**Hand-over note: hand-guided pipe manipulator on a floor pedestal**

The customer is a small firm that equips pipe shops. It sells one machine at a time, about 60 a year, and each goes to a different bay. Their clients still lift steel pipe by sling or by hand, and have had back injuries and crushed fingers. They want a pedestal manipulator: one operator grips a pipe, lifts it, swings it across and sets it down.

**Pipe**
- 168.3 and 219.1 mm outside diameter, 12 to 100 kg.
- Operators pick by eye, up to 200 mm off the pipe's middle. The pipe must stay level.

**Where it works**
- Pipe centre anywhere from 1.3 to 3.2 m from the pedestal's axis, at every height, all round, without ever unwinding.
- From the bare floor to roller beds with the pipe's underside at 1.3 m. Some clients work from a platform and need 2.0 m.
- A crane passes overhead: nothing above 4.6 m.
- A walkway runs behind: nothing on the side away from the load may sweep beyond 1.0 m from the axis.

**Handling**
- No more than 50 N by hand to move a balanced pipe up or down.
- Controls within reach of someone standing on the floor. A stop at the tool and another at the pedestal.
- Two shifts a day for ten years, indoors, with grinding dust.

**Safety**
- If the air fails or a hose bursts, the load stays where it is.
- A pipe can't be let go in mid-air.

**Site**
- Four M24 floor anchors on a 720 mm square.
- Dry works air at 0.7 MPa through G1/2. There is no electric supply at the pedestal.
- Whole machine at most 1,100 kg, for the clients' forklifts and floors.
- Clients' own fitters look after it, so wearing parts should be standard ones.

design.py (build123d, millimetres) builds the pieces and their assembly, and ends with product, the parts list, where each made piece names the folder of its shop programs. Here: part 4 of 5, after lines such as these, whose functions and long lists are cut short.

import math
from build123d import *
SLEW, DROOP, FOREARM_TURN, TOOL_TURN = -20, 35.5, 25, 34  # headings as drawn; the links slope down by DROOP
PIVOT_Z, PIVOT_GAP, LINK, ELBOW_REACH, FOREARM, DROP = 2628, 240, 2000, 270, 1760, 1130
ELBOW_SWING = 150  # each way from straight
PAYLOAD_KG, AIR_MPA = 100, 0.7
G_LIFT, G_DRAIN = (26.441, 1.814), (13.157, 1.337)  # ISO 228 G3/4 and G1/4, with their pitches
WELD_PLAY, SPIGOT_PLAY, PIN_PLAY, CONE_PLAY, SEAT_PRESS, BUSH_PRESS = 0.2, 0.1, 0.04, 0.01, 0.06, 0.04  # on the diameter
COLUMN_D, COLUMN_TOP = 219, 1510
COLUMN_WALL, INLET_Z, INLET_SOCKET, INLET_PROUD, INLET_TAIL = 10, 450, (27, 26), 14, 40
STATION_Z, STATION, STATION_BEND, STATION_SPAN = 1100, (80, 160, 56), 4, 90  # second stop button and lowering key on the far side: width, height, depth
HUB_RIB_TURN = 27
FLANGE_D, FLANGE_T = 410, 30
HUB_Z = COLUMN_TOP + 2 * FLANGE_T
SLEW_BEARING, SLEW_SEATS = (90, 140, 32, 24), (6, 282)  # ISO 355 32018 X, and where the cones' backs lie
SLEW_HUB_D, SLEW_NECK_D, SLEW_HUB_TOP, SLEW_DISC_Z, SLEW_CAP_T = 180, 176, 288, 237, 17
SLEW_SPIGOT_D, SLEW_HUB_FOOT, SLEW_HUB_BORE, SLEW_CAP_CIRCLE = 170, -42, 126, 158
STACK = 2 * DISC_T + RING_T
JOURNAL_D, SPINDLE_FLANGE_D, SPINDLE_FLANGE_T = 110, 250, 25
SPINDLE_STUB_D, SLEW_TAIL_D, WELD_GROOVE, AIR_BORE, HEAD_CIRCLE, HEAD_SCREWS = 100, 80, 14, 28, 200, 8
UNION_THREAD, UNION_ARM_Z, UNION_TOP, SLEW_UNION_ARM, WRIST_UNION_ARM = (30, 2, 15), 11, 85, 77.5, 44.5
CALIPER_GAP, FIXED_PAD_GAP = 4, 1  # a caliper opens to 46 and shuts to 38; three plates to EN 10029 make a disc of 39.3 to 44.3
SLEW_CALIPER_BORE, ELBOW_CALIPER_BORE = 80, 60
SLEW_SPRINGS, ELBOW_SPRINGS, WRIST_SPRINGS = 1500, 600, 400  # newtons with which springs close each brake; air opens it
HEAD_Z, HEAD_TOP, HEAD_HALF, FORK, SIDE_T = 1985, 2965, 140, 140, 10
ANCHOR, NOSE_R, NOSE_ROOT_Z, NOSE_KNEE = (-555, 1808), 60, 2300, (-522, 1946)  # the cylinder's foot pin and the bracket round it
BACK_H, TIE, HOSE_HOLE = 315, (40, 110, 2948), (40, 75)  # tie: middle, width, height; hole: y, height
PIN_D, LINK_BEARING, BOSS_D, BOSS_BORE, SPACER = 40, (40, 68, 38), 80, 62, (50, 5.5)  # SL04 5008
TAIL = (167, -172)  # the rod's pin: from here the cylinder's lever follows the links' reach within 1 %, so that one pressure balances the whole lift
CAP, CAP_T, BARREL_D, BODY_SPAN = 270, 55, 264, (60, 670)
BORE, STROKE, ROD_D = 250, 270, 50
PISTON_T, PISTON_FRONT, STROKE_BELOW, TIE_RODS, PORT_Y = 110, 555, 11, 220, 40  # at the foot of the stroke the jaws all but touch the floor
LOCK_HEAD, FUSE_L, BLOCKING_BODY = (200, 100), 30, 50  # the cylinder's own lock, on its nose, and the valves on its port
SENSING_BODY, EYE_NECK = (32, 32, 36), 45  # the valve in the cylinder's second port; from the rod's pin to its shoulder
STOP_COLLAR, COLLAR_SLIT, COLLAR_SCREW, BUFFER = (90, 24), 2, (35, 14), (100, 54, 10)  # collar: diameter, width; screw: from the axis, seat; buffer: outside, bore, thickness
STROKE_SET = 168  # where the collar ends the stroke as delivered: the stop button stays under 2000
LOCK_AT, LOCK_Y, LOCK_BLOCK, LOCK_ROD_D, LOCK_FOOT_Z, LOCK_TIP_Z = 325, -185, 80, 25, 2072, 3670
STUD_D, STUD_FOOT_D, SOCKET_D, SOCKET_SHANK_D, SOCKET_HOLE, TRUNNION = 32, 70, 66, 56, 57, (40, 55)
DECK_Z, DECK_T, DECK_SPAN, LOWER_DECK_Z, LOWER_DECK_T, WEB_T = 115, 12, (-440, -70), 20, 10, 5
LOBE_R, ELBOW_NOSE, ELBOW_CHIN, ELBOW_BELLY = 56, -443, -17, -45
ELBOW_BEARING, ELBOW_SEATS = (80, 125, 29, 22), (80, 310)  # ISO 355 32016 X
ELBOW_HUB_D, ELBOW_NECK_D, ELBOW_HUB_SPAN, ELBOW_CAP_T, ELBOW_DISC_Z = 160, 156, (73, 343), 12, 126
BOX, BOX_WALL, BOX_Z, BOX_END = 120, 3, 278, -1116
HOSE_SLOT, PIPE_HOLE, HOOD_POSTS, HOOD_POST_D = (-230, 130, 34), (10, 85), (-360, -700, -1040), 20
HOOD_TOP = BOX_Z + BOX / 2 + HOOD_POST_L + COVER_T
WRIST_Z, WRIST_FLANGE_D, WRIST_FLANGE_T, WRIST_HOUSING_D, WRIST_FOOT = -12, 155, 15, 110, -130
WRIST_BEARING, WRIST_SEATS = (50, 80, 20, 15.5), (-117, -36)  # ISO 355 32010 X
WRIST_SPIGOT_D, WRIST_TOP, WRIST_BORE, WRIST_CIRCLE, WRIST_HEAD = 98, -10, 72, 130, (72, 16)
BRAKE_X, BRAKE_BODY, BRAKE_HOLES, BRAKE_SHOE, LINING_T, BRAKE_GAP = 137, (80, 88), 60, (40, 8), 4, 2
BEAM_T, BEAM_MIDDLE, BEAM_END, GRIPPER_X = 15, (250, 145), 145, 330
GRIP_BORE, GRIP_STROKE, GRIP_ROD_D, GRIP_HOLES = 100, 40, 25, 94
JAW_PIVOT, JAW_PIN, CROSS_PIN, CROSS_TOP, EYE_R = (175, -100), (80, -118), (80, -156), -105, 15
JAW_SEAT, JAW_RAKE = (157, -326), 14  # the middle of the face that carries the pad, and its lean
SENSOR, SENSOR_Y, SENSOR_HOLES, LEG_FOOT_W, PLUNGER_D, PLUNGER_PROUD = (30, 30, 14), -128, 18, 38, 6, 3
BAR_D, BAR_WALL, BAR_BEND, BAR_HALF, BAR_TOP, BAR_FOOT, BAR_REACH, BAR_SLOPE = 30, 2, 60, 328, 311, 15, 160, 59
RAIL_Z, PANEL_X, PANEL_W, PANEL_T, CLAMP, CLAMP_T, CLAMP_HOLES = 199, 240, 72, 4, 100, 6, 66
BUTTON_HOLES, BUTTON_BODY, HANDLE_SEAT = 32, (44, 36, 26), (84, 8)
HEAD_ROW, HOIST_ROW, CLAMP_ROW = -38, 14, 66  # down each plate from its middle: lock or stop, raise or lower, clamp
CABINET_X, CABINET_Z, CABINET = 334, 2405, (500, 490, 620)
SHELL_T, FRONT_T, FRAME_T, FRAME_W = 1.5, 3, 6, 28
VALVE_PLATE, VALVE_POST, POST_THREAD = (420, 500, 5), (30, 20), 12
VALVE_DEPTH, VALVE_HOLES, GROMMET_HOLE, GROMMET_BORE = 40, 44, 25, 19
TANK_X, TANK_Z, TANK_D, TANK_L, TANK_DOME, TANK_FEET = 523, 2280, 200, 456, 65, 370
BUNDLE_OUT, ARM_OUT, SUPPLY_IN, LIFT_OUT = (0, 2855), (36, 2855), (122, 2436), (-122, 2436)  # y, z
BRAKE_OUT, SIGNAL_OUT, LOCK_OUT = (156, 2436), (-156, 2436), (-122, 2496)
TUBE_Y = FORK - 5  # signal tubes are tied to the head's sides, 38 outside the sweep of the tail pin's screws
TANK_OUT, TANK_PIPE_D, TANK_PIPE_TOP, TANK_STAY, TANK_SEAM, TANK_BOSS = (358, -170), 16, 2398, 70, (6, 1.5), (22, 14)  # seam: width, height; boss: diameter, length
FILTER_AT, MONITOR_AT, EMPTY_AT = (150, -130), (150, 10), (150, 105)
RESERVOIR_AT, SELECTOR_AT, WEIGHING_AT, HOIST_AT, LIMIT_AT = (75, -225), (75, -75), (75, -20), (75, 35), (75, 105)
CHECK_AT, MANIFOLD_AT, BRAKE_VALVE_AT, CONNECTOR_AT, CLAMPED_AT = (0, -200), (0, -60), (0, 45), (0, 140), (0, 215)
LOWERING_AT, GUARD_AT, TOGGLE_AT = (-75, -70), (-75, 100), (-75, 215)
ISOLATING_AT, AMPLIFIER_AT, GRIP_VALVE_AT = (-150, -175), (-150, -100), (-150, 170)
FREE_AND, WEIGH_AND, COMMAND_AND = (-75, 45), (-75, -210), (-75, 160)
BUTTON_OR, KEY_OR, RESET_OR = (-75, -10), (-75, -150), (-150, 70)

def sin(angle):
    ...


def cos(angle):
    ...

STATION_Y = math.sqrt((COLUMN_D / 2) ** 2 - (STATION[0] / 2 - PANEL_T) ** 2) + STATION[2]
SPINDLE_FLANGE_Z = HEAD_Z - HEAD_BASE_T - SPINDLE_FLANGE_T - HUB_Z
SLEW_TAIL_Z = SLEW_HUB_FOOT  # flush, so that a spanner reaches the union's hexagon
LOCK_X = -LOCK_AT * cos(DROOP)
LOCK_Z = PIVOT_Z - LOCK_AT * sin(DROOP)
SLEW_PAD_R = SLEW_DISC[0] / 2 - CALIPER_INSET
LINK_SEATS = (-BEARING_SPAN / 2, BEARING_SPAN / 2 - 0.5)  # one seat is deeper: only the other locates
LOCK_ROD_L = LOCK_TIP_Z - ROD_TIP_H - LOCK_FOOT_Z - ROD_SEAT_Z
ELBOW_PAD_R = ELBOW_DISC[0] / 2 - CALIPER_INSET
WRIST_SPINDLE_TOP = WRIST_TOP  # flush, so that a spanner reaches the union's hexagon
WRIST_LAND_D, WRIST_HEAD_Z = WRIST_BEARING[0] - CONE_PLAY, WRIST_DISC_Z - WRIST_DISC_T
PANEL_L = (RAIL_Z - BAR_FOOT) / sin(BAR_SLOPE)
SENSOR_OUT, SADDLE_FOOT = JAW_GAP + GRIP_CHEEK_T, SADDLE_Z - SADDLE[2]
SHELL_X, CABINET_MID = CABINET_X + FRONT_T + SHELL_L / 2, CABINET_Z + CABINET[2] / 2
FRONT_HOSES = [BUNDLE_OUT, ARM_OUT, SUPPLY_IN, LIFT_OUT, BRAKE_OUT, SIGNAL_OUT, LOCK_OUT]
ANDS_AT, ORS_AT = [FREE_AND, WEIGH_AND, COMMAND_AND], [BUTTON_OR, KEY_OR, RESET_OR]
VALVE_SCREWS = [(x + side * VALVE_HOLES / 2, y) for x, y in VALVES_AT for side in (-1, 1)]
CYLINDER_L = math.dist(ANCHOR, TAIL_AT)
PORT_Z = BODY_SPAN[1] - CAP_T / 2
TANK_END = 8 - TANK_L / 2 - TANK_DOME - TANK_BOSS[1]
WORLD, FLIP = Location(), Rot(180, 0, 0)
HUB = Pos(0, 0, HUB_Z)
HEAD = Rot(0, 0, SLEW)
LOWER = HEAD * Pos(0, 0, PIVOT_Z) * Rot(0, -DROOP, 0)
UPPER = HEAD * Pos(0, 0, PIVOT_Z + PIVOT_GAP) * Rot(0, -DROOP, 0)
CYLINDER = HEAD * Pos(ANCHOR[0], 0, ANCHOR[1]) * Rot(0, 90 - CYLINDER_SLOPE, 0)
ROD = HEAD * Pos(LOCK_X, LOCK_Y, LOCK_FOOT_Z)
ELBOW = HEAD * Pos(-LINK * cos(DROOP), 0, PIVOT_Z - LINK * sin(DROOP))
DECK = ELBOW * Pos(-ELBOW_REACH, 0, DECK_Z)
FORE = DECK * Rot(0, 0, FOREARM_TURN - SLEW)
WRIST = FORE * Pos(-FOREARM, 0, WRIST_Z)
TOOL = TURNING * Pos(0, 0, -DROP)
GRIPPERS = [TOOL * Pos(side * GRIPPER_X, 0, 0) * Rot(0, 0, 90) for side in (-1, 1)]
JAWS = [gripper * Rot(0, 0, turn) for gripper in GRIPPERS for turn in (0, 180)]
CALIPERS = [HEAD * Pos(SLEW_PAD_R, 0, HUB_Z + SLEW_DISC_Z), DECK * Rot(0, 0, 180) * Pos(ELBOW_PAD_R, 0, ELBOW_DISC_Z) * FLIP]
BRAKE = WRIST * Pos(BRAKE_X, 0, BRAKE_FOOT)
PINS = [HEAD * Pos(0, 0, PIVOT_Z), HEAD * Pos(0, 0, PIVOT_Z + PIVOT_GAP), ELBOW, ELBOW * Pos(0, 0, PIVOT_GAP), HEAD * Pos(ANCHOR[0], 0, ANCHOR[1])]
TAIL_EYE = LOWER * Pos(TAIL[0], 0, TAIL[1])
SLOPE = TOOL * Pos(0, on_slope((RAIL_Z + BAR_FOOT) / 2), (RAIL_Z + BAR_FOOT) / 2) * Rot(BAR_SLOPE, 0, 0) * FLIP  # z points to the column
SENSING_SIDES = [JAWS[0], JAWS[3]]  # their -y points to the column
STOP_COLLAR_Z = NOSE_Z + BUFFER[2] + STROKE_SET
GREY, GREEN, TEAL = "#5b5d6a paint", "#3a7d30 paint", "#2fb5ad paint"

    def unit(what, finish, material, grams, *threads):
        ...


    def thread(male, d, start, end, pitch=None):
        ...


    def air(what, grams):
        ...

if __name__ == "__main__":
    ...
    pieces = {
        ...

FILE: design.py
        "Toggle valve": air("air flip-flop valve 5/2, G1/8", 230),
        "Brake valve": air("two air-piloted valves 3/2 in one body, G1/8, normally closed, spring return, with joined pilots", 210),
        "Tube connector": air("multi-tube connector, eight ways", 260),
        "Wall grommet": unit("rubber grommet 25 x 19 for 3 mm", "black rubber", "rubber NBR", 3), "Floor grommet": unit("rubber grommet 25 x 13 for 1.5 mm", "black rubber", "rubber NBR", 3),
        "Head grommet": unit("rubber grommet 25 x 19 for 10 mm", "black rubber", "rubber NBR", 4), "Pipe grommet": unit("rubber grommet 10 x 5 for 3.5 mm", "black rubber", "rubber NBR", 1),
        "Column grommet": unit("rubber grommet 25 x 19 for 11 mm", "black rubber", "rubber NBR", 4),
        "Air tank": unit("air receiver 16 litres, 1 MPa, EN 286", GREY, "steel", 7500, thread(False, G_DRAIN[0], (0, TANK_END, 0), (0, TANK_END + TANK_BOSS[1], 0), G_DRAIN[1]),
                         *[thread(False, 10, (0, y, CABINET_Z - TANK_Z), (0, y, CABINET_Z - TANK_Z - 20)) for y in (TANK_FEET / 2, -TANK_FEET / 2)]),
    }
    pieces["Rod tip"]["threads"] = [thread(True, 12, (0, 0, -4), (0, 0, -16))]
    pieces["Lock rod"]["threads"] = [thread(False, 12, (0, 0, LOCK_ROD_L), (0, 0, LOCK_ROD_L - 22))]

    def n(name, first, last=None):
        """Copies 1 to first, or first to last."""
        return [f"{name}-{k}" for k in (range(first, last + 1) if last else range(1, first + 1))]

    def one(*names):
        return [name if name[-1].isdigit() else f"{name}-1" for name in names]

    def at(frame, x=0, y=0, z=0):
        return [round(v, 3) for v in (frame * Pos(x, y, z)).position]

    def way(frame, x=0, y=0, z=0):
        return [round(v, 6) for v in ((frame * Pos(x, y, z)).position - frame.position).normalized()]

    def pivot_set(k):
        """What is fast to the fork at link pin k."""
        return [f"Pivot pin-{k}", f"Bearing sleeve-{k}", *[f"{name}-{j}" for name in ("Pin washer", "Lock washer", "Pin screw", "Bearing spacer", "Bearing shim", "Link bearing inner") for j in (2 * k - 1, 2 * k)]]

    # ============================================================ what moves as one
    PILOTS = ["Supply monitor", "Clamp sensor", "Selector valve", "Hoist valve", "Weighing valve", "Pilot reservoir", "Lowering valve", "Guard valve", "Grip valve", "Toggle valve", "Brake valve",
              "Tube connector", *n("Two-pressure valve", len(ANDS_AT)), *n("Shuttle valve", len(ORS_AT))]
    TOOL_GROMMETS = n("Wall grommet", len(FRONT_HOSES) + 1, len(FRONT_HOSES) + 2)
    bodies = {
        "pedestal": one("Base plate"),
        "head": [*one("Slew spindle", "Spindle flange", "Slew locknut", "Slew union shaft", "Head base", "Head back", "Head tie", "Brake mount", "Brake web", "Brake arm", "Slew brake post", "Slew caliper", "Near head cover",
                      "Far head cover", "Rod stud", "Stud washer", "Stud screw", "Pivot pin-5", "Cabinet shell", "Cabinet front", "Cabinet rear", "Door frame", "Cabinet door", "Valve plate", "Filter regulator",
                      "Check valve", "Manifold", "Amplifier", "Isolating valve", *PILOTS, "Floor grommet", "Head grommet", "Tank rail", "Air tank", "Drain valve"), *n("Mount screw", 4),
                 *n("Slew bearing cone", 2), *n("Head screw", 8), *n("Head side", 2), *n("Head gusset", 2), *n("Cabinet arm", 4), *n("Slew caliper screw", 2), *n("Caliper washer", 2), *n("Cover standoff", 10), *n("Cover screw", 10),
                 *n("Cover screw", 14, 19), *pivot_set(1), *pivot_set(2), *n("Pin washer", 9, 10), *n("Lock washer", 9, 10), *n("Pin screw", 9, 10), *n("Eye spacer", 2), *n("Plate post", 4), *n("Valve plate screw", 4),
                 *n("Cabinet screw", 4), *n("Balance regulator", 2), *n("Valve screw", len(VALVE_SCREWS)), *n("Wall grommet", len(FRONT_HOSES)), *n("Tank screw", 2)],
        "lower link": [*one("Lower link", "Link boss-1", "Link boss-3", "Tail pin", "Tail tie", "Lock socket"), *n("Tail plate", 2), *n("Link cheek", 2), *n("Link bearing outer", 2), *n("Link bearing outer", 5, 6),
                       *n("Eye spacer", 3, 4), *n("Lower link end", 2), *n("Pin washer", 11, 12), *n("Lock washer", 11, 12), *n("Pin screw", 11, 12)],
        "upper link": [*one("Upper link", "Link boss-2", "Link boss-4"), *n("Upper link end", 2), *n("Link cheek", 3, 6), *n("Link bearing outer", 3, 4), *n("Link bearing outer", 7, 8)],
        "lift cylinder": one("Lift cylinder", "Flow fuse", "Blocking valve", "Sensing valve", *n("Stop buffer", 2)),
        "lift rod": one("Lift rod"),
        "stop collar": [*n("Stop collar", 2), *n("Collar screw", 2)],
        "lock rod": one("Lock rod", "Rod eye", "Rod pin", "Rod tip"),
        "rod lock": one("Rod lock"),
        "elbow bracket": [*one("Upper deck", "Lower deck", "Elbow tie", "Elbow brake post", "Post gusset", "Elbow spindle", "Elbow locknut", "Stop block", "Caliper"), *n("Elbow side", 2), *n("Elbow web", 2), *n("Stop pad", 2),
                          *n("Elbow bearing cone", 2), *n("Elbow caliper screw", 2), *n("Caliper washer", 3, 4), *pivot_set(3), *pivot_set(4)],
        "forearm": [*one("Elbow hub", "Elbow collar", "Elbow disc", "Elbow disc ring", "Elbow friction ring", "Elbow cap", "Elbow seal", "Elbow tail seal", "Stop ring", "Stop dog", "Forearm box", "Hub gusset", "Box end",
                         "Forearm pipe", "Pipe elbow", "Down pipe", "Bend gusset", "Forearm flange", "Forearm cover", "Cover wall", "Cover band", "Wrist housing", "Wrist plate", "Wrist seal", "Wrist union housing",
                         "Union screw-2", "Brake cylinder", "Pipe grommet"), *n("Elbow bearing cup", 2), *n("Disc screw", 7, 12), *n("Ring screw", 7, 12), *n("Elbow cap screw", 6), *n("Stop pin", 3), *n("Cover post", 3),
                    *n("Cover screw", 11, 13), *n("Wrist screw", 10), *n("Wrist bearing cup", 2)],
        "tool": [*one("Wrist spindle", "Wrist disc", "Wrist locknut", "Wrist union shaft", "Tool flange", "Drop column", "Tool beam", "Right handlebar", "Left handlebar", "Handle rail", "Lock selector", "Stop button",
                      "Raise button", "Lower button"),
                 *n("Wrist bearing cone", 2), *n("Tool screw", 6), *n("Drop rib", 2), *n("Foot gusset", 2), *n("Handle seat", 2), *n("Handle clamp", 2), *n("Handle screw", 8), *n("Button plate", 2), *n("Clamp button", 2),
                 *n("Panel valve", 2), *n("Button screw", 8), *n("Gripper plate", 2), *n("Gripper cheek", 4), *n("Grip cylinder", 2), *n("Gripper screw", 8), *n("Jaw axle", 4), *n("Axle clip", 4),
                 *n("Saddle", 2), *n("Saddle pad", 2), *n("Pipe sensor", 2), *n("Sensor screw", 4), *TOOL_GROMMETS],
        "slew brake pad": one("Slew caliper piston"),
        "elbow brake pad": one("Caliper piston"),
        "wrist brake pad": one("Brake rod", "Brake shoe", "Brake lining", "Brake shoe screw"),
        **{f"crosshead {k}": [f"Grip rod-{k}", f"Crosshead-{k}", f"Link bush-{4 * k - 2}", f"Link bush-{4 * k}"] for k in (1, 2)},
        **{f"jaw {k}": [f"Jaw-{k}", f"Jaw bush-{k}", f"Link bush-{2 * k - 1}", f"Jaw pad-{k}"] for k in range(1, 5)},
        **{f"jaw link {k}": [copy for name in ("Gripper link", "Link pin", "Link clip") for copy in n(name, 2 * k - 1, 2 * k)] for k in range(1, 5)},
    }

    def joined(how, host, *others):
        return [[other, *one(host), how] for other in one(*others)]

    # Welds are MAG fillets of 0.7 times the thinner wall, 3 at least and 10 at most; handlebar, forearm cover and cabinet are TIG welded. The hub flange is welded from above only,
    # the elbow spindle on both sides of each deck. Bearing seats and the four faces that set the slew axis keep stock until they are welded; both bosses of a link are bored in one fixture, LINK apart.
    # The tube ends of both links, the forearm and the drop column are dressed to a bevel and welded through all round, under a fillet of 3 where there is a land for it.
    # The slew and elbow spindles are toughened 42CrMo4: they are welded at 250 C, cooled slowly to 100 C and at once tempered with their weldments, two hours at 580 C; the weld toes are ground and crack tested.
    # The column's bending turns with the slew: the weld toes at the tips of its gussets and ribs are ground.
    # The taper cones slide on their spindles, and the locknuts clamp and set them.
    # Grip rods, rod tip and the screws that have no lock washer are set with thread lock, which is not listed
    joins = [
        *joined("weld", "Base plate", "Column", *n("Base gusset", 4)),
        *joined("weld", "Column", "Column flange", "Inlet socket", "Station bracket", *n("Base gusset", 4), *n("Column rib", 4)),
        *joined("weld", "Column flange", *n("Column rib", 4)),
        *joined("weld", "Slew hub", "Hub flange", "Slew collar", *n("Hub rib", 4)),
        *joined("weld", "Hub flange", *n("Hub rib", 4)),
        *joined("weld", "Slew spindle", "Spindle flange"),
        *joined("weld", "Head base", "Head back", *n("Head side", 2), *n("Head gusset", 2)),
        *joined("weld", "Head side-1", "Head back", "Head tie", "Head gusset-1", "Cabinet arm-1", "Cabinet arm-3", "Rod stud"),
        *joined("weld", "Head side-2", "Head back", "Head tie", "Head gusset-2", "Cabinet arm-2", "Cabinet arm-4"),
        *joined("weld", "Brake arm", "Brake web", "Slew brake post"),
        *joined("weld", "Brake mount", "Brake web"),
        *joined("weld", "Lower link", *n("Tail plate", 2), *n("Lower link end", 2)), *joined("weld", "Lock socket", *n("Tail plate", 2)), *joined("weld", "Tail tie", *n("Tail plate", 2)),
        *joined("weld", "Lower link end-1", *n("Tail plate", 2)), *joined("weld", "Lower link end-2", *n("Link cheek", 2)),
        *joined("weld", "Upper link", *n("Upper link end", 2)), *joined("weld", "Upper link end-1", *n("Link cheek", 5, 6)), *joined("weld", "Upper link end-2", *n("Link cheek", 3, 4)),
        *joined("weld", "Link boss-1", *n("Tail plate", 2)), *joined("weld", "Link boss-3", *n("Link cheek", 2)),
        *joined("weld", "Link boss-4", *n("Link cheek", 3, 4)), *joined("weld", "Link boss-2", *n("Link cheek", 5, 6)),
        *joined("weld", "Upper deck", "Elbow spindle", "Elbow brake post", "Post gusset", "Stop block", *n("Elbow web", 2), *n("Elbow side", 2)),
        *joined("weld", "Lower deck", "Elbow spindle", *n("Elbow web", 2), *n("Elbow side", 2)),
        *joined("weld", "Elbow tie", *n("Elbow side", 2)), *joined("weld", "Elbow brake post", "Post gusset"), *joined("weld", "Stop ring", "Stop dog"),
        *joined("weld", "Elbow hub", "Elbow collar", "Forearm box", "Hub gusset"),
        *joined("weld", "Forearm box", "Hub gusset", "Box end", *n("Cover post", 3)),
        *joined("weld", "Forearm pipe", "Box end", "Pipe elbow", "Bend gusset"),
        *joined("weld", "Down pipe", "Pipe elbow", "Bend gusset", "Forearm flange"),
        *joined("weld", "Forearm cover", "Cover wall", "Cover band"),
        *joined("weld", "Wrist housing", "Wrist plate"), *joined("weld", "Wrist spindle", "Wrist disc"),
        *joined("weld", "Drop column", "Tool flange", "Tool beam", *n("Drop rib", 2), *n("Foot gusset", 2), *n("Handle seat", 2)),
        *joined("weld", "Tool flange", *n("Drop rib", 2)), *joined("weld", "Tool beam", *n("Foot gusset", 2)),
        *joined("weld", "Right handlebar", "Left handlebar", "Handle rail", "Handle clamp-1", "Button plate-2"),
        *joined("weld", "Left handlebar", "Handle rail", "Handle clamp-2", "Button plate-1"), *joined("weld", "Handle rail", *n("Button plate", 2)),
        *[join for host in ("Gripper plate", "Saddle") for k in (1, 2) for join in joined("weld", f"{host}-{k}", *n("Gripper cheek", 2 * k - 1, 2 * k))],
        *joined("weld", "Cabinet shell", "Cabinet front", "Cabinet rear", "Door frame", "Tank rail", *n("Plate post", 4)), *joined("weld", "Door frame", "Cabinet front", "Cabinet rear", "Tank rail"),
        *joined("glue", "Brake shoe", "Brake lining"), *joined("glue", "Lift cylinder", *n("Stop buffer", 2)),
        *[[f"{host} pad-{k}", f"{host}-{k}", "glue"] for host, count in (("Jaw", 4), ("Saddle", 2)) for k in range(1, count + 1)],
        *joined("press", "Rod pin", "Rod eye", "Lock rod"), *[join for copy in n("Stop pin", 3) for join in joined("press", copy, "Stop ring", "Elbow cap", "Elbow hub")],
        *joined("press", "Slew hub", "Slew tail seal", *n("Slew bearing cup", 2)), *joined("press", "Slew cap", "Slew seal"),
        *joined("press", "Elbow hub", "Elbow tail seal", *n("Elbow bearing cup", 2)), *joined("press", "Elbow cap", "Elbow seal"),
        *joined("press", "Wrist housing", "Wrist seal", *n("Wrist bearing cup", 2)),
        *[join for k in range(1, 5) for join in joined("press", f"Link boss-{k}", *n("Link bearing outer", 2 * k - 1, 2 * k))],
        *[join for k in range(1, 5) for join in joined("press", f"Jaw-{k}", f"Jaw bush-{k}", f"Link bush-{2 * k - 1}")],
        *[join for k in (1, 2) for join in joined("press", f"Crosshead-{k}", f"Link bush-{4 * k - 2}", f"Link bush-{4 * k}")],
    ]

    # ============================================================ axes
    def joint(name, kind, parent, child, place, axis, span=None, **more):
        return {"name": name, "type": kind, "on": parent, "moves": child, "at": place, "axis": axis, **({"range": span} if span else {}), **more}

    def tail_angle(length):
        """Between the tail and the line from the pivot to the cylinder's foot."""
        tail, foot = math.hypot(*TAIL), math.dist(ANCHOR, (0, PIVOT_Z))
        return math.degrees(math.acos((tail ** 2 + foot ** 2 - length ** 2) / (2 * tail * foot)))

    stroke_range = [-STROKE_BELOW, STROKE - STROKE_BELOW]
    lift_range = [round(tail_angle(CYLINDER_L) - tail_angle(CYLINDER_L - stroke), 2) for stroke in stroke_range]
    collar_range = [-STROKE_SET, round(CYLINDER_L - EYE_NECK - STOP_COLLAR[1] - STOP_COLLAR_Z, 2)]
    collar_back = {"height stop": collar_range[1]}  # against the rod's eye it leaves the whole stroke free, for work from a platform
    elbow_range = [-ELBOW_SWING - FOREARM_TURN + SLEW, ELBOW_SWING - FOREARM_TURN + SLEW]
    Z, ACROSS = [0, 0, 1], way(HEAD, y=1)
    joints = [
        joint("slew", "hinge", "pedestal", "head", at(HUB, z=SLEW_SEATS[1]), Z, holds_by="hand"),
        joint("lift", "hinge", "head", "lower link", at(LOWER), ACROSS, lift_range, after=collar_back),
        joint("upper pivot", "hinge", "head", "upper link", at(UPPER), ACROSS),
        joint("bracket pivot", "hinge", "lower link", "elbow bracket", at(ELBOW), ACROSS),
        joint("cylinder foot", "hinge", "head", "lift cylinder", at(CYLINDER), ACROSS),
        joint("lift stroke", "slide", "lift cylinder", "lift rod", at(CYLINDER, z=PISTON_FRONT), way(CYLINDER, z=-1), stroke_range, after=collar_back),
        joint("height stop", "slide", "lift rod", "stop collar", at(CYLINDER, z=STOP_COLLAR_Z), way(CYLINDER, z=1), collar_range, holds_by=one("Stop collar", "Lift rod")),
        joint("lock rod foot", "hinge", "head", "lock rod", at(ROD), ACROSS),
        joint("rod lock", "slide", "lock rod", "rod lock", at(HEAD, LOCK_X, LOCK_Y, LOCK_Z), Z),
        joint("elbow", "hinge", "elbow bracket", "forearm", at(DECK, z=ELBOW_SEATS[0]), Z, elbow_range, holds_by="hand"),
        joint("wrist", "hinge", "forearm", "tool", at(WRIST, z=WRIST_SEATS[1]), Z, holds_by="hand"),
        joint("slew brake", "slide", "head", "slew brake pad", at(CALIPERS[0], z=STACK + 20), way(CALIPERS[0], z=-1), [0, CALIPER_GAP]),
        joint("elbow brake", "slide", "elbow bracket", "elbow brake pad", at(CALIPERS[1], z=STACK + 20), way(CALIPERS[1], z=-1), [0, CALIPER_GAP]),
        joint("wrist brake", "slide", "forearm", "wrist brake pad", at(BRAKE, z=20), [0, 0, -1], [0, BRAKE_GAP]),
        *[joint(f"grip {k}", "slide", "tool", f"crosshead {k}", at(gripper), Z, [0, GRIP_STROKE]) for k, gripper in enumerate(GRIPPERS, 1)],
        *[joint(f"jaw {k}", "hinge", "tool", f"jaw {k}", at(jaw, JAW_PIVOT[0], 0, JAW_PIVOT[1]), way(jaw, y=1)) for k, jaw in enumerate(JAWS, 1)],
        *[joint(f"jaw link {k}", "hinge", f"crosshead {(k + 1) // 2}", f"jaw link {k}", at(jaw, CROSS_PIN[0], 0, CROSS_PIN[1]), way(jaw, y=1)) for k, jaw in enumerate(JAWS, 1)],
    ]
    loops = [
        {"between": ["upper link", "elbow bracket"], "at": at(PINS[3]), "axis": ACROSS},
        {"between": ["lift rod", "lower link"], "at": at(TAIL_EYE), "axis": ACROSS},
        {"between": ["rod lock", "lower link"], "at": at(HEAD, LOCK_X, LOCK_Y + LOCK_BLOCK, LOCK_Z), "axis": ACROSS},
        *[{"between": [f"jaw link {k}", f"jaw {k}"], "at": at(jaw, JAW_PIN[0], 0, JAW_PIN[1]), "axis": way(jaw, y=1)} for k, jaw in enumerate(JAWS, 1)],
    ]

    def stop(name, value, *between):
        return {"joint": name, "at": value, "between": one(*between)}

    stops = [
        *[stop(name, value, "Lift rod", "Lift cylinder") for name, span in (("lift", lift_range), ("lift stroke", stroke_range)) for value in span],
        stop("height stop", collar_range[0], "Stop collar", "Stop buffer"), stop("height stop", collar_range[1], "Stop collar", "Lift rod"),
        stop("elbow", elbow_range[0], "Stop dog", "Stop pad-2"), stop("elbow", elbow_range[1], "Stop dog", "Stop pad-1"),
        stop("slew brake", 0, "Slew caliper piston", "Slew caliper"), stop("slew brake", CALIPER_GAP, "Slew caliper piston", "Slew friction ring"),
        stop("elbow brake", 0, "Caliper piston", "Caliper"), stop("elbow brake", CALIPER_GAP, "Caliper piston", "Elbow friction ring"),
        stop("wrist brake", 0, "Brake rod", "Brake cylinder"), stop("wrist brake", BRAKE_GAP, "Brake lining", "Wrist disc"),
        *[stop(f"grip {k}", value, f"Grip rod-{k}", f"Grip cylinder-{k}") for k in (1, 2) for value in (0, GRIP_STROKE)],
    ]

    def air_drive(name, fixed, moving, bore, rod, speed, **more):
        newtons = round(AIR_MPA * math.pi / 4 * (bore ** 2 - rod ** 2), -1)
        return {"joint": name, "by": one(fixed, moving), "rated": newtons, "peak": newtons, "speed": speed, **more}

    # The rod lock alone holds the loaded arm against falling, with 20 of its 40 kN, and lets go only once the cylinder carries it again. Socket, trunnion and stud then see 150 MPa at most, and the rod a quarter of its buckling load.
    # The stop collar grips the piston rod with 18 kN, against 10 kN of surplus lift at the most.
    # The calipers' springs hold 196 N m at the slew and 62 at the elbow, those of the wrist's pad 19.
    # Each jaw presses with 1.1 kN, from 36 degrees under the middle of a 168 pipe to 27 under that of a 219 pipe; without any friction the two grippers hold 1.9 kN of pipe against their saddles.
    drives = [
        air_drive("lift stroke", "Lift cylinder", "Lift rod", BORE, ROD_D, 50, brake=True),
        *[air_drive(f"grip {k}", f"Grip cylinder-{k}", f"Grip rod-{k}", GRIP_BORE, GRIP_ROD_D, 25) for k in (1, 2)],
        *[{"joint": name, "by": one(fixed, moving), "rated": newtons, "peak": newtons, "speed": 10} for name, fixed, moving, newtons in (
            ("slew brake", "Slew caliper", "Slew caliper piston", SLEW_SPRINGS), ("elbow brake", "Caliper", "Caliper piston", ELBOW_SPRINGS),
            ("wrist brake", "Brake cylinder", "Brake rod", WRIST_SPRINGS))],
    ]

    # ============================================================ order of assembly
    def put(copies, side=None, travel=None):
        names = [c if c[0] == "@" else one(c)[0] for c in ([copies] if isinstance(copies, str) else copies)]
        return {"put": names, **({"from": side, "travel": travel} if side else {})}

    def singly(copies, *moves):
        """One step for each copy; moves: (side, travel) from its place outward."""
        return [{"put": [copy], "path": [[round(travel * v, 4) for v in side] for side, travel in moves]} for copy in one(*copies)]

    def group(name, *steps):
        return {"group": name, "steps": list(steps)}

    def round_about(name, frame, turns, travel):
        return [put(f"{name}-{k}", way(frame, cos(turn), sin(turn)), travel) for k, turn in enumerate(turns, 1)]

    def bearing(stem, k, side, travel, parts=("cup", "cone")):
        return put([f"{stem} {part}-{k}" for part in parts], side, travel)

    def link_bearings_in(k):
        return [bearing("Link bearing", 2 * k - 1, NEAR, 50, ("outer", "inner")), put(f"Bearing sleeve-{k}", ACROSS, 240), bearing("Link bearing", 2 * k, ACROSS, 50, ("outer", "inner")),
                put(f"Bearing spacer-{2 * k - 1}", NEAR, 20), put(f"Bearing spacer-{2 * k}", ACROSS, 20)]

    def pinned(k, pin_name, spacers, side, travel):
        """Shims or spacers slide in from the side; then the pin, its washers and screws."""
        return [put(spacers, side, travel), put(pin_name, NEAR, 330),
                *[put(f"{name}-{end}", outside, 45) for end, outside in ((2 * k - 1, NEAR), (2 * k, ACROSS)) for name in ("Pin washer", "Lock washer", "Pin screw")]]

    def disc_on(stem, first, side):
        return [put(f"{stem} disc", side, 100), put(n("Disc screw", first, first + 5), side, 100), put(f"{stem} disc ring", side, 100), put(f"{stem} friction ring", side, 100), put(n("Ring screw", first, first + 5), side, 100)]

    def jaw_in(k):
        jaw = JAWS[k - 1]
        front, back, clip = way(jaw, y=-1), way(jaw, y=1), way(jaw, x=-1)
        return [group(f"jaw {k}", put(f"Jaw-{k}"), put([f"Jaw bush-{k}", f"Link bush-{2 * k - 1}"], front, 40), put(f"Jaw pad-{k}", way(jaw, -cos(JAW_RAKE), 0, sin(JAW_RAKE)), 20)), put(f"@jaw {k}", way(jaw, x=1), 150),
                put(f"Jaw axle-{k}", back, 70), put(f"Axle clip-{k}", clip, 25), put(f"Gripper link-{2 * k - 1}", front, 30), put(f"Gripper link-{2 * k}", back, 30),
                put(n("Link pin", 2 * k - 1, 2 * k), back, 60), put(n("Link clip", 2 * k - 1, 2 * k), clip, 22)]

    def gripper_on(k):
        """The crosshead slides in over the saddle; the rod is then screwed into it from above."""
        inboard = way(SENSING_SIDES[k - 1], y=-1)
        return [group(f"gripper body {k}", put(f"Gripper plate-{k}"), put(f"Gripper cheek-{2 * k - 1}", BELOW, 40), put(f"Gripper cheek-{2 * k}", BELOW, 40), put(f"Saddle-{k}", BELOW, 20),
                      put(f"Saddle pad-{k}", BELOW, 20), *singly([f"Pipe sensor-{k}"], (Z, 24), (inboard, 40)), put(n("Sensor screw", 2 * k - 1, 2 * k), inboard, 30)),
                put(f"@gripper body {k}", BELOW, 140),
                group(f"crosshead {k}", put(f"Crosshead-{k}"), put([f"Link bush-{4 * k - 2}", f"Link bush-{4 * k}"], way(TOOL, x=1), 40)),
                {"put": [f"@crosshead {k}"], "path": [[0, 0, 24], [round(300 * v, 4) for v in way(TOOL, y=1)]]},
                put([f"Grip cylinder-{k}", f"Grip rod-{k}"], Z, 160), put(n("Gripper screw", 4 * k - 3, 4 * k), Z, 130), *jaw_in(2 * k - 1), *jaw_in(2 * k)]

    BELOW, FAR, NEAR, REAR, AHEAD = [0, 0, -1], [0, 1, 0], way(HEAD, y=-1), way(HEAD, x=1), way(HEAD, x=-1)
    OUT, TO_COLUMN, quarters = way(FORE, x=-1), way(SLOPE, z=1), range(0, 360, 90)
    order = [
        put("Base plate"), put("Column", Z, 50), *round_about("Base gusset", WORLD, quarters, 300), put("Column flange", Z, 50), *round_about("Column rib", WORLD, quarters, 120),
        put("Inlet socket", FAR, 30), put("Station bracket", FAR, 30), put("Inlet valve", FAR, 50), put(n("Levelling screw", 4), Z, 60),
        *singly(["Column grommet"], (FAR, 20), (Z, 110)), put("Panel valve-3", Z, 70), put("Panel valve-4", BELOW, 70), put(["Stop button-2", "Lowering key"], FAR, 30),
        group("slew unit",
              put("Slew hub"), put("Hub flange", BELOW, 60), *round_about("Hub rib", WORLD, [HUB_RIB_TURN + turn for turn in quarters], 130), put("Slew collar", Z, 100),
              *disc_on("Slew", 1, Z), bearing("Slew bearing", 1, BELOW, 90), bearing("Slew bearing", 2, Z, 60),
              group("slew cap", put("Slew cap"), put("Slew seal", Z, 20)), put("@slew cap", Z, 30), put(n("Slew cap screw", 6), Z, 40),
              group("slew spindle", put("Slew spindle"), put("Spindle flange", Z, 50)), put("@slew spindle", Z, 360),
              put("Slew locknut", BELOW, 60), put("Slew tail seal", BELOW, 40), put(["Slew union shaft", "Slew union housing"], BELOW, 50), put("Union screw-1", BELOW, 30)),
        put("@slew unit", Z, 120), *singly(n("Flange screw", 12), (BELOW, 120)), put("Column hatch", FAR, 40), put(n("Hatch screw", 2), FAR, 20),
        group("head",
              put("Head base"), put("Head back", Z, 30), put("Head side-1", NEAR, 60), put("Head side-2", ACROSS, 60), put("Head tie", Z, 40), put("Head gusset-1", NEAR, 60), put("Head gusset-2", ACROSS, 60),
              put(n("Cabinet arm", 4), REAR, 100), put("Rod stud", NEAR, 30)),
        put("@head", Z, 160), *singly(n("Head screw", 8), (Z, 70), (AHEAD, 800)),
        group("brake bracket", put("Brake mount"), put("Brake web", REAR, 40), put("Brake arm", BELOW, 30), put("Slew brake post", BELOW, 30)),
        put("@brake bracket", REAR, 60), put(n("Mount screw", 4), REAR, 40),
        put(["Slew caliper", "Slew caliper piston"], NEAR, 250), put(n("Caliper washer", 2), REAR, 30), put(n("Slew caliper screw", 2), REAR, 60), put("Head grommet", AHEAD, 30),
        group("lift cylinder", put(["Lift cylinder", "Lift rod"]), put("Flow fuse", way(CYLINDER, x=1), 30), put("Blocking valve", way(CYLINDER, x=1), 30), put("Sensing valve", way(CYLINDER, x=1), 20),
              *[step for name in ("Stop buffer", "Stop collar", "Collar screw") for step in round_about(name, CYLINDER, (0, 180), 110)]),
        put("@lift cylinder", AHEAD, 1100), *pinned(5, "Pivot pin-5", n("Eye spacer", 2), AHEAD, 120),
        group("lower link",
              put("Lower link"), put("Lower link end-1", way(LOWER, x=1), 20), put("Lower link end-2", way(LOWER, x=-1), 20),
              put("Tail plate-1", NEAR, 30), put("Tail plate-2", ACROSS, 30), put(n("Link cheek", 2), way(LOWER, x=-1), 100), put(["Link boss-1", "Link boss-3"], NEAR, 240),
              put("Tail tie", NEAR, 180), put("Lock socket", NEAR, 180), *link_bearings_in(1), *link_bearings_in(3)),
        {"put": ["@lower link"], "path": [[0, 0, 90], [round(800 * v, 4) for v in AHEAD]]},
        *pinned(1, "Pivot pin-1", n("Bearing shim", 2), AHEAD, 200), *pinned(6, "Tail pin", n("Eye spacer", 3, 4), REAR, 100),
        group("upper link",
              put("Upper link"), put("Upper link end-1", way(UPPER, x=1), 20), put("Upper link end-2", way(UPPER, x=-1), 20),
              put(n("Link cheek", 3, 4), way(UPPER, x=-1), 100), put(n("Link cheek", 5, 6), way(UPPER, x=1), 100), put(["Link boss-2", "Link boss-4"], NEAR, 240),
              *link_bearings_in(2), *link_bearings_in(4)),
        put("@upper link", AHEAD, 300), *pinned(2, "Pivot pin-2", n("Bearing shim", 3, 4), AHEAD, 200),
        group("elbow bracket",
              put("Upper deck"), put("Elbow spindle", Z, 130), put(n("Elbow web", 2), BELOW, 110), put("Lower deck", BELOW, 40), put("Elbow side-1", NEAR, 30), put("Elbow tie", ACROSS, 30), put("Elbow side-2", ACROSS, 30),
              put("Elbow brake post", AHEAD, 30), put("Post gusset", NEAR, 170), put("Stop block", Z, 30), put("Stop pad-1", REAR, 20), put("Stop pad-2", AHEAD, 20)),

        put("@elbow bracket", AHEAD, 200), *pinned(3, "Pivot pin-3", n("Bearing shim", 5, 6), REAR, 100), *pinned(4, "Pivot pin-4", n("Bearing shim", 7, 8), REAR, 100),
        group("lift brake", put("Rod eye"), put("Lock rod", Z, 60), put("Rod pin", NEAR, 50), put("Rod lock", Z, 1300), put("Rod tip", Z, 40)),
        put("@lift brake", NEAR, 90), put("Stud washer", NEAR, 20), put("Stud screw", NEAR, 45),
        group("forearm",
              put("Elbow hub"), put("Elbow collar", BELOW, 90), put("Forearm box", OUT, 100), put("Hub gusset", OUT, 100), put("Box end", OUT, 30), put("Forearm pipe", OUT, 30), put("Pipe elbow", OUT, 30),
              put("Down pipe", BELOW, 30), put("Forearm flange", BELOW, 30), put("Bend gusset", way(FORE, 1, 0, -1), 80), put(n("Cover post", 3), Z, 20), put("Pipe grommet", way(FORE, y=1), 20),
              *disc_on("Elbow", 7, BELOW), bearing("Elbow bearing", 1, BELOW, 60), bearing("Elbow bearing", 2, Z, 80),
              group("elbow cap", put("Elbow cap"), put("Elbow seal", BELOW, 20)), put("@elbow cap", BELOW, 30),
              group("stop ring", put("Stop ring"), put("Stop dog", BELOW, 30)), put("@stop ring", BELOW, 30), put(n("Elbow cap screw", 6), BELOW, 50), put(n("Stop pin", 3), BELOW, 55)),
        put("@forearm", Z, 380), put("Elbow locknut", Z, 50), put("Elbow tail seal", Z, 30),
        put(["Caliper", "Caliper piston"], ACROSS, 250), put(n("Caliper washer", 3, 4), AHEAD, 30), put(n("Elbow caliper screw", 2), AHEAD, 50),
        group("wrist",
              put("Wrist housing"), put("Wrist plate", Z, 40),
              group("wrist brake", put(["Brake cylinder", "Brake rod"]), put("Brake shoe", BELOW, 20), put("Brake lining", BELOW, 20), put("Brake shoe screw", BELOW, 30)), put("@wrist brake", BELOW, 120), put(n("Wrist screw", 7, 10), Z, 40),
              bearing("Wrist bearing", 1, BELOW, 50), bearing("Wrist bearing", 2, Z, 60), put("Wrist seal", BELOW, 30),
              group("wrist spindle", put("Wrist spindle"), put("Wrist disc", Z, 150)), put("@wrist spindle", BELOW, 140),
              put("Wrist locknut", Z, 40), put(["Wrist union shaft", "Wrist union housing"], Z, 50), put("Union screw-2", Z, 30)),
        put("@wrist", BELOW, 110), *singly(n("Wrist screw", 6), (Z, 40)),
        group("tool",
              put("Drop column"), put("Tool flange", Z, 30), put("Tool beam", BELOW, 30), *round_about("Drop rib", TOOL, (-90, 90), 70), *round_about("Foot gusset", TOOL, (0, 180), 90),
              *round_about("Handle seat", TOOL, (0, 180), 20), put(TOOL_GROMMETS[0], way(TOOL, y=-1), 20), put(TOOL_GROMMETS[1], way(TOOL, y=1), 20), *gripper_on(1), *gripper_on(2)),
        put("@tool", BELOW, 40), *singly(n("Tool screw", 6), (BELOW, 70)),
        group("handlebar",
              put("Right handlebar"), put("Handle rail", way(TOOL, x=-1), 40), put("Left handlebar", way(TOOL, x=-1), 700),
              put(n("Handle clamp", 2), way(TOOL, y=1), 90), put(n("Button plate", 2), TO_COLUMN, 30),
              put([*n("Clamp button", 2), "Raise button", "Lower button", *n("Panel valve", 2)], TO_COLUMN, 30), put(n("Button screw", 8), TO_COLUMN, 40), put(["Lock selector", "Stop button"], way(SLOPE, z=-1), 30)),
        put("@handlebar", way(TOOL, y=-1), 150), put(n("Handle screw", 4), way(TOOL, x=1), 25), put(n("Handle screw", 5, 8), way(TOOL, x=-1), 25),
        group("cabinet",
              put("Cabinet shell"), put(n("Plate post", 4), ACROSS, 500), put("Tank rail", ACROSS, 500), put("Cabinet front", AHEAD, 30), put("Cabinet rear", REAR, 30), put("Door frame", ACROSS, 30),
              put(n("Wall grommet", len(FRONT_HOSES)), AHEAD, 20), put("Floor grommet", BELOW, 20)),
        put("@cabinet", REAR, 60), *singly(n("Cabinet screw", 4), (REAR, 45), (ACROSS, 500)), put("Air tank", BELOW, 40), *singly(n("Tank screw", 2), (Z, 50), (ACROSS, 500)), put("Drain valve", NEAR, 20),
        group("valve plate",
              put("Valve plate"), put(["Filter regulator", "Check valve", "Manifold", "Amplifier", *n("Balance regulator", 2), *PILOTS], ACROSS, 30), put("Isolating valve", ACROSS, 50),
              put(n("Valve screw", len(VALVE_SCREWS)), ACROSS, 60)),
        put("@valve plate", ACROSS, 500), put(n("Valve plate screw", 4), ACROSS, 500), put("Cabinet door", ACROSS, 30), put(n("Cover screw", 14, 19), ACROSS, 25),
        put(n("Cover standoff", 5), NEAR, 25), put("Near head cover", NEAR, 90), put(n("Cover screw", 5), NEAR, 25),
        put(n("Cover standoff", 6, 10), ACROSS, 25), put("Far head cover", ACROSS, 90), put(n("Cover screw", 6, 10), ACROSS, 25),
        group("forearm cover", put("Forearm cover"), put("Cover wall", BELOW, 40), put("Cover band", BELOW, 170)), put("@forearm cover", Z, 190), put(n("Cover screw", 11, 13), Z, 25),
    ]

    tolerances = {}

    def held_to(name, size, d, *levels, ra=0.8):
        tolerances.setdefault(name, {"general": "ISO 2768-mK", "features": []})["features"] += [{"at": [d / 2, 0, z], "size": size, "ra": ra} for z in levels]

    for hub, shaft, (d, outside, width, _), (low, high) in (("Slew hub", "Slew spindle", SLEW_BEARING, SLEW_SEATS), ("Elbow hub", "Elbow spindle", ELBOW_BEARING, ELBOW_SEATS),
                                                            ("Wrist housing", "Wrist spindle", WRIST_BEARING, WRIST_SEATS)):
        held_to(hub, "H7", outside - SEAT_PRESS, low + width / 2, high - width / 2)
        held_to(shaft, "h6", d - CONE_PLAY, (low + high) / 2)
    held_to("Link boss", "H7", LINK_BEARING[1] - SEAT_PRESS, LINK_SEATS[0] + 10, LINK_SEATS[1] - 10)
    for spigot, z, flange_name, level, d in (("Slew hub", SLEW_HUB_FOOT + 6, "Column flange", 6, SLEW_SPIGOT_D), ("Slew spindle", SPINDLE_FLANGE_Z + SPINDLE_FLANGE_T + 4, "Head base", 4, SPINDLE_STUB_D),
                                             ("Wrist housing", WRIST_TOP - 3, "Forearm flange", 3, WRIST_SPIGOT_D), ("Wrist spindle", WRIST_HEAD_Z - 11, "Tool flange", 11, WRIST_HEAD[0])):
        held_to(spigot, "h8", d - SPIGOT_PLAY, z, ra=1.6)
        held_to(flange_name, "H8", d, level, ra=1.6)
    held_to("Hub flange", "H8", SLEW_SPIGOT_D, FLANGE_T / 2, ra=1.6)
    held_to("Spindle flange", "H8", SPINDLE_STUB_D, 5, ra=1.6)
    tolerances["together"] = [["Stop ring", "Elbow cap"], ["Elbow cap", "Elbow hub"], ["Stop ring", "Elbow hub"]]

    # ============================================================ hoses
    def run(body, frame, *corners):
        """A stretch of hose that moves with one body."""
        return body, [(frame * Pos(*corner)).position for corner in corners]

    def hose(d, *runs):
        """Polyurethane tube, its corners bent to 4.5 diameters; from one run to the next it hangs free."""
        through = []
        for body, corners in runs:
            legs = [(b - a).normalized() for a, b in zip(corners, corners[1:])]
            marks = [(corners[0], legs[0])]
            for corner, before, after in zip(corners[1:], legs, legs[1:]):
                radius, half = 4.5 * d, before.get_angle(after) / 2
                setback, crown = radius * sin(half) / cos(half), corner + (after - before).normalized() * radius * (1 / cos(half) - 1)
                marks += [(corner - before * setback, before), *[(crown, (before + after).normalized())] * (half > 25), (corner + after * setback, after)]
            through += [[body, [round(v, 2) for v in spot], [round(v, 4) for v in heading]] for spot, heading in marks + [(corners[-1], legs[-1])]]
        return {"d": d, "finish": "dark grey plastic", "through": through}

    PORTS_Y = SHELL_T + VALVE_POST[1] + VALVE_PLATE[2] + VALVE_DEPTH - CABINET[1] / 2
    PORTS = {  # across and up on a valve's face: numbered to ISO 11727, and the connector's eight ways by their signals
        1: (0, -10), 3: (10, -10), 5: (-10, -10), 2: (6, 10), 4: (-6, 10), 12: (18, 10), 14: (-18, 10),
        "supply": (18, -26), "raise": (6, -26), "lower": (-6, -26), "run": (-18, -26), "held": (18, 26), "command": (6, 26), "close": (-6, 26), "open": (-18, 26)}
    LIFT_LINE = (ISOLATING_AT, 1)

    def port(valve_at, which, out):
        """A valve's port in the head's frame, and the corner that lies `out` before it."""
        across, up = PORTS.get(which, which)
        x, z = SHELL_X - valve_at[0] - across, CABINET_MID + valve_at[1] + up
        return [(x, PORTS_Y, z), (x, PORTS_Y + out, z)]

    def jumper(d, out, start, end):
        return hose(d, run("head", HEAD, *port(*start, out), *port(*end, out)[::-1]))

    def leaves(start, out, wall, inside, dy=0, dz=0):
        """From a port to the line of a grommet in the front wall."""
        return [*port(*start, out), (CABINET_X + inside, wall[0] + dy, wall[1] + dz)]

    def down_head(start, x, *end):
        """From the cabinet to the nearer of the head's sides, and down it at x."""
        _, y, z = start[-1]
        side = math.copysign(TUBE_Y, y)
        return run("head", HEAD, *start, (260, y, z), (170, side, z), (x, side, z), *end)

    def along_arm(start, y):
        """Over the lower pivot and the lock socket, through the lower link and under its far boss."""
        over = SOCKET_SHANK_D / 2 + 9
        return [run("head", HEAD, *start, *[(270, start[-1][1], BUNDLE_OUT[1])] * (y != 0), (135, y, BUNDLE_OUT[1]), (75, y, PIVOT_Z + 143)),
                run("lower link", LOWER, (-65, y, 26), (-95, y, 0), (65 - LOCK_AT, y, over), (-65 - LOCK_AT, y, over), (-235 - LOCK_AT, y, 0), (105 - LINK, y, 0), (35 - LINK, y, -46))]

    def along_forearm(y, *end):
        """Over the elbow's hub, through the slot and along box and pipe."""
        over = HOOD_TOP - 12
        return run("forearm", FORE, (0, y, ELBOW_SEATS[1]), (0, y, over), (HOSE_SLOT[0] + 75, y, over), (HOSE_SLOT[0] - 75, y, BOX_Z), (-FOREARM, y, BOX_Z), *end)

    def up_spindle(y):
        return run("elbow bracket", ELBOW, (-70, y, -52), (-ELBOW_REACH, y, -22), (-ELBOW_REACH, y, 50))

    def to_cylinder(x, y, body):
        """The end of a free bow from the head to the front of a valve on the lift cylinder."""
        return run("lift cylinder", CYLINDER, (x, y, PORT_Z + body / 2 + 15), (x, y, PORT_Z + body / 2))

    def to_rod_lock(y, sense=1):
        """Beside the near tail plate to the rod lock, or with sense -1 back from it."""
        link, lock = [(-90, y - 15, 35), (-190, y, 0), (-215, y, 0)], [(LOCK_BLOCK / 2 + x, y + 120, 0) for x in (6, 0)]
        return [run("lower link", LOWER, *link[::sense]), run("rod lock", HEAD * Pos(LOCK_X, LOCK_Y, LOCK_Z), *lock[::sense])][::sense]

    def to_slew_union(start, x, z, end):
        return hose(4, down_head(start, x, (x, TUBE_Y, HEAD_Z + z), (*end, HEAD_Z + z), (*end, union_top)))

    def to_station(x, side, *start):
        """Out of the column, and up to the stop valve or down to the key valve."""
        z = STATION_Z + 4 * side
        return hose(4, run("pedestal", WORLD, *start, (x, 18 if start else 6, z), (x, station_y, z), (x, station_y, STATION_Z + side * station_gap)))

    def to_sensor(side, y):
        """Under the beam, and down to a pipe sensor."""
        x = side * (GRIPPER_X - SENSOR_OUT - SENSOR[2] / 2)
        return [(side * (GRIPPER_X - 90), y, -BEAM_T - 4), (x, y, -85), (x, y, SENSOR_Y + SENSOR[1] / 2)]

    def down_column(x, y, z):
        return [(x, y, DROP + WRIST_SPINDLE_TOP - UNION_THREAD[2]), (x, y, z)]

    def from_column(x, dz, side, level, row=None):
        """Down the drop column, out behind the rail and along it: to the top of the upper hand valve, or round to the outer side of the one in that row."""
        y, z, edge = -7 - dz, valve_z + level, side * (PANEL_X + valve_x)
        end = [(side * PANEL_X, rail_y - 8), (side * PANEL_X, HEAD_ROW - BUTTON_BODY[1] / 2)] if row is None else [(edge + 20 * side, rail_y), (edge + 20 * side, row), (edge, row)]
        return hose(4, run("tool", TOOL, *down_column(x, y, RAIL_Z + dz), (x, -100, RAIL_Z + dz)), run("tool", SLOPE, (70 * side, rail_y, z), *[(*corner, z) for corner in end]))

    def across(row, behind):
        """From a valve on the left plate to its partner on the right, behind the rail or the foot of the handlebar."""
        half = [(PANEL_X - valve_x, row, valve_z), (PANEL_X - 45, row, valve_z), (PANEL_X - 75, behind * (PANEL_L / 2 - 3), BAR_D / 2 + 2.5)]
        return hose(4, run("tool", SLOPE, *[(-x, y, z) for x, y, z in half], *half[::-1]))

    def down_panel(start, end):
        """From one valve of the right plate to the next."""
        return hose(4, run("tool", SLOPE, *[(PANEL_X + valve_x + x, y, valve_z - 5) for x, y in ((0, start + 5), (20, start + 5), (20, end - 5), (0, end - 5))]))

    slew_port, elbow_port = (SLEW_PAD_R, SLEW_CALIPER_BORE / 2 + 5, HUB_Z + SLEW_DISC_Z + STACK + 28), (-ELBOW_REACH - ELBOW_PAD_R, ELBOW_CALIPER_BORE / 2 + 5, DECK_Z + ELBOW_DISC_Z - STACK - 28)
    valve_z, valve_x, rail_y = BAR_D / 2 + PANEL_T + BUTTON_BODY[2] / 2, BUTTON_BODY[0] / 2, -PANEL_L / 2 - 6
    valve_out, valve_side, sensing_out = CAP / 2 + FUSE_L + BLOCKING_BODY / 2, PORT_Y - BLOCKING_BODY / 2, CAP / 2 + SENSING_BODY[2] / 2
    union_top, union_foot, bow_z = HUB_Z + SLEW_TAIL_Z + UNION_THREAD[2], HUB_Z + SLEW_TAIL_Z - UNION_TOP, 2290
    station_y, station_gap = STATION_Y - PANEL_T - BUTTON_BODY[2] / 2, (STATION_SPAN - BUTTON_BODY[1]) / 2

    # The machine has no electrics. Its one supply is dry works air at 0.7 MPa, 140 Nl/min on average; mains and tank together give the 1000 Nl/min of a fast lift.
    # Supply, 12 mm tube: inlet valve, slew union, filter regulator, check valve, manifold and tank. The bundle takes the connector's eight ways through the wrist union: close and open in 6 mm tube, the rest in 4 mm.
    # Run: the pedestal's stop button pilots the supply monitor, which lies in series with the handlebar's lock selector and stop button. Run feeds the toggle valve and the lower and clamp buttons.
    # Free: run and the guard valve together pilot the brake valve. Without free both lift locks and the blocking valve shut, and springs close the three brakes.
    # Balance: the amplifier copies the pilot reservoir to the cylinder, through isolating valve, 16 mm tube, blocking valve and flow fuse. The selector is a check valve from the empty regulator (0.4 MPa):
    # the reservoir never falls below empty, and returns to it only while the jaws are open. Clamping changes nothing in the balance.
    # Weighing: raise, lower or the key, with free, shut the isolating valve and open the weighing valve, so that the reservoir follows the cylinder. Let go, it keeps the pressure that the pipe really took, with no signal needed.
    # Held: close passes both pipe sensors, and then the clamp sensor once the open line has lost its back pressure. Held sets the guard valve, which from then on passes only held:
    # if that signal is lost, every joint locks and the balance stays. Open or the key resets the guard. If the pipe itself is gone, bleed the cylinder before the key is turned.
    # Clamp and release: both clamp buttons flip the toggle valve, and with it the grip valve, but only while the sensing valve passes; a command that is refused is not kept.
    # The sensing valve is fed by the rod lock's signal that it is off, and opens only when the cylinder is within 0.01 MPa of the empty regulator: no pipe of 12 kg or more is let go in the air.
    # It has no tube to the cylinder, and takes its reference through a 0.3 orifice; whichever of its three tubes fails, the jaws stay shut.
    # Service: with the arm at its foot, lock the inlet valve shut and the drain valve open, and bleed the cylinder at the blocking valve.
    # Push-in fittings, the tees where tubes share a port, orifices, the throttles that let the locks off last and the ties that hold the hoses are left out
    cables = [
        # pedestal: supply to the union and both station valves, and their signals
        hose(12, run("pedestal", WORLD, (0, COLUMN_D / 2 + INLET_PROUD - INLET_TAIL, INLET_Z), (0, 0, INLET_Z), (0, 0, union_foot))),
        to_station(0, 1), to_station(5, 1, (5, 18, union_foot + 8)), to_station(-5, -1, (-5, 18, union_foot + 8)),
        hose(4, run("pedestal", WORLD, (-14, station_y, STATION_Z + station_gap), (-14, station_y, STATION_Z - station_gap))),
        to_slew_union(leaves((MONITOR_AT, 12), 25, BRAKE_OUT, 70), 95, 26, (-7, 7)),
        to_slew_union(leaves((KEY_OR, 3), 230, BRAKE_OUT, 40, 0, 5), 90, 31, (-10, 0)),
        # supply
        hose(12, run("head", HEAD, *leaves((FILTER_AT, (0, -15)), 110, SUPPLY_IN, 130), (112, *SUPPLY_IN), (112, SUPPLY_IN[0], HEAD_Z + 45), (0, 0, HEAD_Z + 45), (0, 0, union_top))),
        jumper(12, 70, (FILTER_AT, (0, 15)), (CHECK_AT, (0, -12))),
        jumper(12, 175, (CHECK_AT, (0, 12)), (MANIFOLD_AT, (0, 42))),
        hose(12, run("head", HEAD, *port(MANIFOLD_AT, (0, -42), 130), (*TANK_OUT, 2613), (*TANK_OUT, TANK_PIPE_TOP))),
        jumper(12, 130, (MANIFOLD_AT, (0, 20)), (AMPLIFIER_AT, (0, 20))),
        jumper(6, 75, (MANIFOLD_AT, (20, 30)), (EMPTY_AT, 1)),
        jumper(6, 35, (MANIFOLD_AT, (20, 42)), (LIMIT_AT, 1)),
        jumper(6, 35, (MANIFOLD_AT, (-20, 18)), (GRIP_VALVE_AT, 1)),
        jumper(4, 30, (MANIFOLD_AT, (-20, 42)), (BRAKE_VALVE_AT, 1)),
        jumper(4, 30, (MANIFOLD_AT, (-20, 30)), (GUARD_AT, 3)),
        jumper(4, 45, (MANIFOLD_AT, (20, 18)), (MONITOR_AT, 1)),
        jumper(4, 65, (MONITOR_AT, 2), (CONNECTOR_AT, "supply")),
        # balance; the isolating valve is screwed to the amplifier's outlet
        jumper(4, 90, (EMPTY_AT, 2), (SELECTOR_AT, 1)),
        jumper(4, 50, (GRIP_VALVE_AT, 2), (SELECTOR_AT, 14)),
        jumper(4, 25, (SELECTOR_AT, 2), (RESERVOIR_AT, 3)),
        jumper(4, 180, (RESERVOIR_AT, 1), (AMPLIFIER_AT, 12)),
        hose(16, run("head", HEAD, *leaves(LIFT_LINE, 110, LIFT_OUT, 160), (70, *LIFT_OUT), (70, LIFT_OUT[0], bow_z)),
             run("lift cylinder", CYLINDER, (valve_out, -20, PORT_Z), (valve_out, valve_side, PORT_Z))),
        # raise, lower and weighing
        jumper(6, 40, (LIMIT_AT, 2), (HOIST_AT, 1)),
        jumper(6, 55, (EMPTY_AT, 2), (HOIST_AT, 5)),
        jumper(6, 170, (HOIST_AT, 4), LIFT_LINE),
        jumper(6, 35, (LOWERING_AT, 1), LIFT_LINE),
        jumper(4, 65, (WEIGHING_AT, 1), LIFT_LINE),
        jumper(4, 35, (WEIGHING_AT, 2), (SELECTOR_AT, 2)),
        jumper(4, 25, (CONNECTOR_AT, "raise"), (HOIST_AT, 14)),
        jumper(4, 50, (CONNECTOR_AT, "lower"), (HOIST_AT, 12)),
        jumper(4, 60, (HOIST_AT, 14), (BUTTON_OR, 1)),
        jumper(4, 70, (HOIST_AT, 12), (BUTTON_OR, 3)),
        jumper(4, 25, (BUTTON_OR, 2), (KEY_OR, 1)),
        jumper(4, 40, (KEY_OR, 3), (LOWERING_AT, 12)),
        jumper(4, 35, (KEY_OR, 2), (WEIGH_AND, 1)),
        jumper(4, 55, (BRAKE_VALVE_AT, 4), (WEIGH_AND, 3)),
        jumper(4, 25, (WEIGH_AND, 2), (ISOLATING_AT, 12)),
        jumper(4, 95, (WEIGH_AND, 2), (WEIGHING_AT, 12)),
        # held and free
        jumper(4, 25, (CONNECTOR_AT, "held"), (CLAMPED_AT, 1)),
        jumper(4, 25, (CONNECTOR_AT, "open"), (CLAMPED_AT, 14)),
        jumper(4, 50, (CLAMPED_AT, 2), (GUARD_AT, 1)),
        jumper(4, 75, (CLAMPED_AT, 2), (GUARD_AT, 12)),
        jumper(4, 50, (GRIP_VALVE_AT, 2), (RESET_OR, 1)),
        jumper(4, 30, (LOWERING_AT, 12), (RESET_OR, 3)),
        jumper(4, 25, (RESET_OR, 2), (GUARD_AT, 14)),
        jumper(4, 30, (GUARD_AT, 2), (FREE_AND, 1)),
        jumper(4, 25, (CONNECTOR_AT, "run"), (FREE_AND, 3)),
        jumper(4, 35, (FREE_AND, 2), (BRAKE_VALVE_AT, 14)),
        # clamp and release
        jumper(4, 65, (CONNECTOR_AT, "command"), (COMMAND_AND, 3)),
        jumper(4, 30, (COMMAND_AND, 2), (TOGGLE_AT, 12)),
        jumper(4, 60, (CONNECTOR_AT, "run"), (TOGGLE_AT, 1)),
        jumper(4, 25, (TOGGLE_AT, 4), (GRIP_VALVE_AT, 14)),
        jumper(4, 25, (TOGGLE_AT, 2), (GRIP_VALVE_AT, 12)),
        jumper(6, 70, (GRIP_VALVE_AT, 4), (CONNECTOR_AT, "close")),
        jumper(6, 45, (GRIP_VALVE_AT, 2), (CONNECTOR_AT, "open")),
        # sensing valve: its feed from the rod lock, its reference and its answer
        hose(4, *to_rod_lock(-105, -1), run("head", HEAD, *[(x, -TUBE_Y, z) for x, z in ((25, PIVOT_Z + 70), (50, PIVOT_Z + 70), (50, 2400), (85, 2340), (85, bow_z))]),
             to_cylinder(sensing_out - 10, -PORT_Y, SENSING_BODY[1])),
        hose(4, down_head(leaves((EMPTY_AT, 2), 75, SIGNAL_OUT, 40, 0, 5), 90, (90, -TUBE_Y, bow_z)), to_cylinder(sensing_out, -PORT_Y, SENSING_BODY[1])),
        hose(4, down_head(leaves((COMMAND_AND, 1), 85, SIGNAL_OUT, 70), 95, (95, -TUBE_Y, bow_z)), to_cylinder(sensing_out + 10, -PORT_Y, SENSING_BODY[1])),
        # free to the blocking valve and both lift locks; the brake valve's other outlet, piloted with it, opens the three spring brakes
        hose(4, down_head(leaves((WEIGH_AND, 3), 25, SIGNAL_OUT, 100, 0, -5), 100, (100, -TUBE_Y, bow_z)), to_cylinder(valve_out, PORT_Y - 12, BLOCKING_BODY)),
        hose(4, run("lift cylinder", CYLINDER, (valve_out, PORT_Y, PORT_Z + BLOCKING_BODY / 2), (valve_out, PORT_Y, BODY_SPAN[1] + 60), (math.sqrt((LOCK_HEAD[0] / 2) ** 2 - PORT_Y ** 2), PORT_Y, BODY_SPAN[1] + 60))),
        hose(4, run("head", HEAD, *leaves((BRAKE_VALVE_AT, 4), 95, LOCK_OUT, 25), (100, *LOCK_OUT), (70, LOCK_OUT[0], PIVOT_Z + 70), (40, LOCK_OUT[0], PIVOT_Z + 70)), *to_rod_lock(-95)),
        hose(4, down_head(leaves((BRAKE_VALVE_AT, 2), 25, BRAKE_OUT, 100, 0, -5), 100, (100, TUBE_Y, HEAD_Z + 170), (100, HOSE_HOLE[0], HEAD_Z + HOSE_HOLE[1]),
                          (slew_port[0], HOSE_HOLE[0], HEAD_Z + HOSE_HOLE[1]), (slew_port[0], 75, HEAD_Z), (slew_port[0], 75, slew_port[2]), slew_port)),
        hose(4, *along_arm(leaves((BRAKE_VALVE_AT, 2), 45, ARM_OUT, 120, 3), 17),
             run("elbow bracket", ELBOW, (-70, 17, -52), (-160, 90, 0), (ELBOW_NOSE - 12, 90, 0), (ELBOW_NOSE - 12, 90, elbow_port[2]), (elbow_port[0], 90, elbow_port[2]), elbow_port)),
        hose(4, *along_arm(leaves((BRAKE_VALVE_AT, 2), 25, ARM_OUT, 120, -3), 12), up_spindle(12),
             along_forearm(12, (-FOREARM, 12, WRIST_Z + PIPE_HOLE[1]), (-FOREARM, 90, WRIST_Z + PIPE_HOLE[1]), (-FOREARM, 90, WRIST_Z - 60), (BRAKE_X - FOREARM, 90, WRIST_Z - 60), (BRAKE_X - FOREARM, BRAKE_BODY[0] / 2, WRIST_Z - 60))),
        # the bundle
        hose(16, *along_arm(port(CONNECTOR_AT, (0, 0), BUNDLE_OUT[0] - PORTS_Y), 0), up_spindle(0), along_forearm(0, (-FOREARM, 0, WRIST_Z + WRIST_SPINDLE_TOP + UNION_TOP))),
        # handlebar: supply to the lock selector, across to the stop button and back as run; from there to the lower button and back, and through both clamp buttons and back as command;
        # the pipe sensors' signal to the raise button and back
        from_column(0, 2.5, -1, -7.5), across(HEAD_ROW, -1), from_column(4.5, 2.5, 1, -5),
        down_panel(HEAD_ROW, HOIST_ROW), from_column(4.5, -2.5, 1, 5, HOIST_ROW), down_panel(HOIST_ROW, CLAMP_ROW), across(CLAMP_ROW, 1), from_column(-4.5, -2.5, -1, 7.5, CLAMP_ROW),
        from_column(-4.5, 2.5, -1, -2.5, HOIST_ROW - 5), from_column(0, -2.5, -1, 2.5, HOIST_ROW + 5),
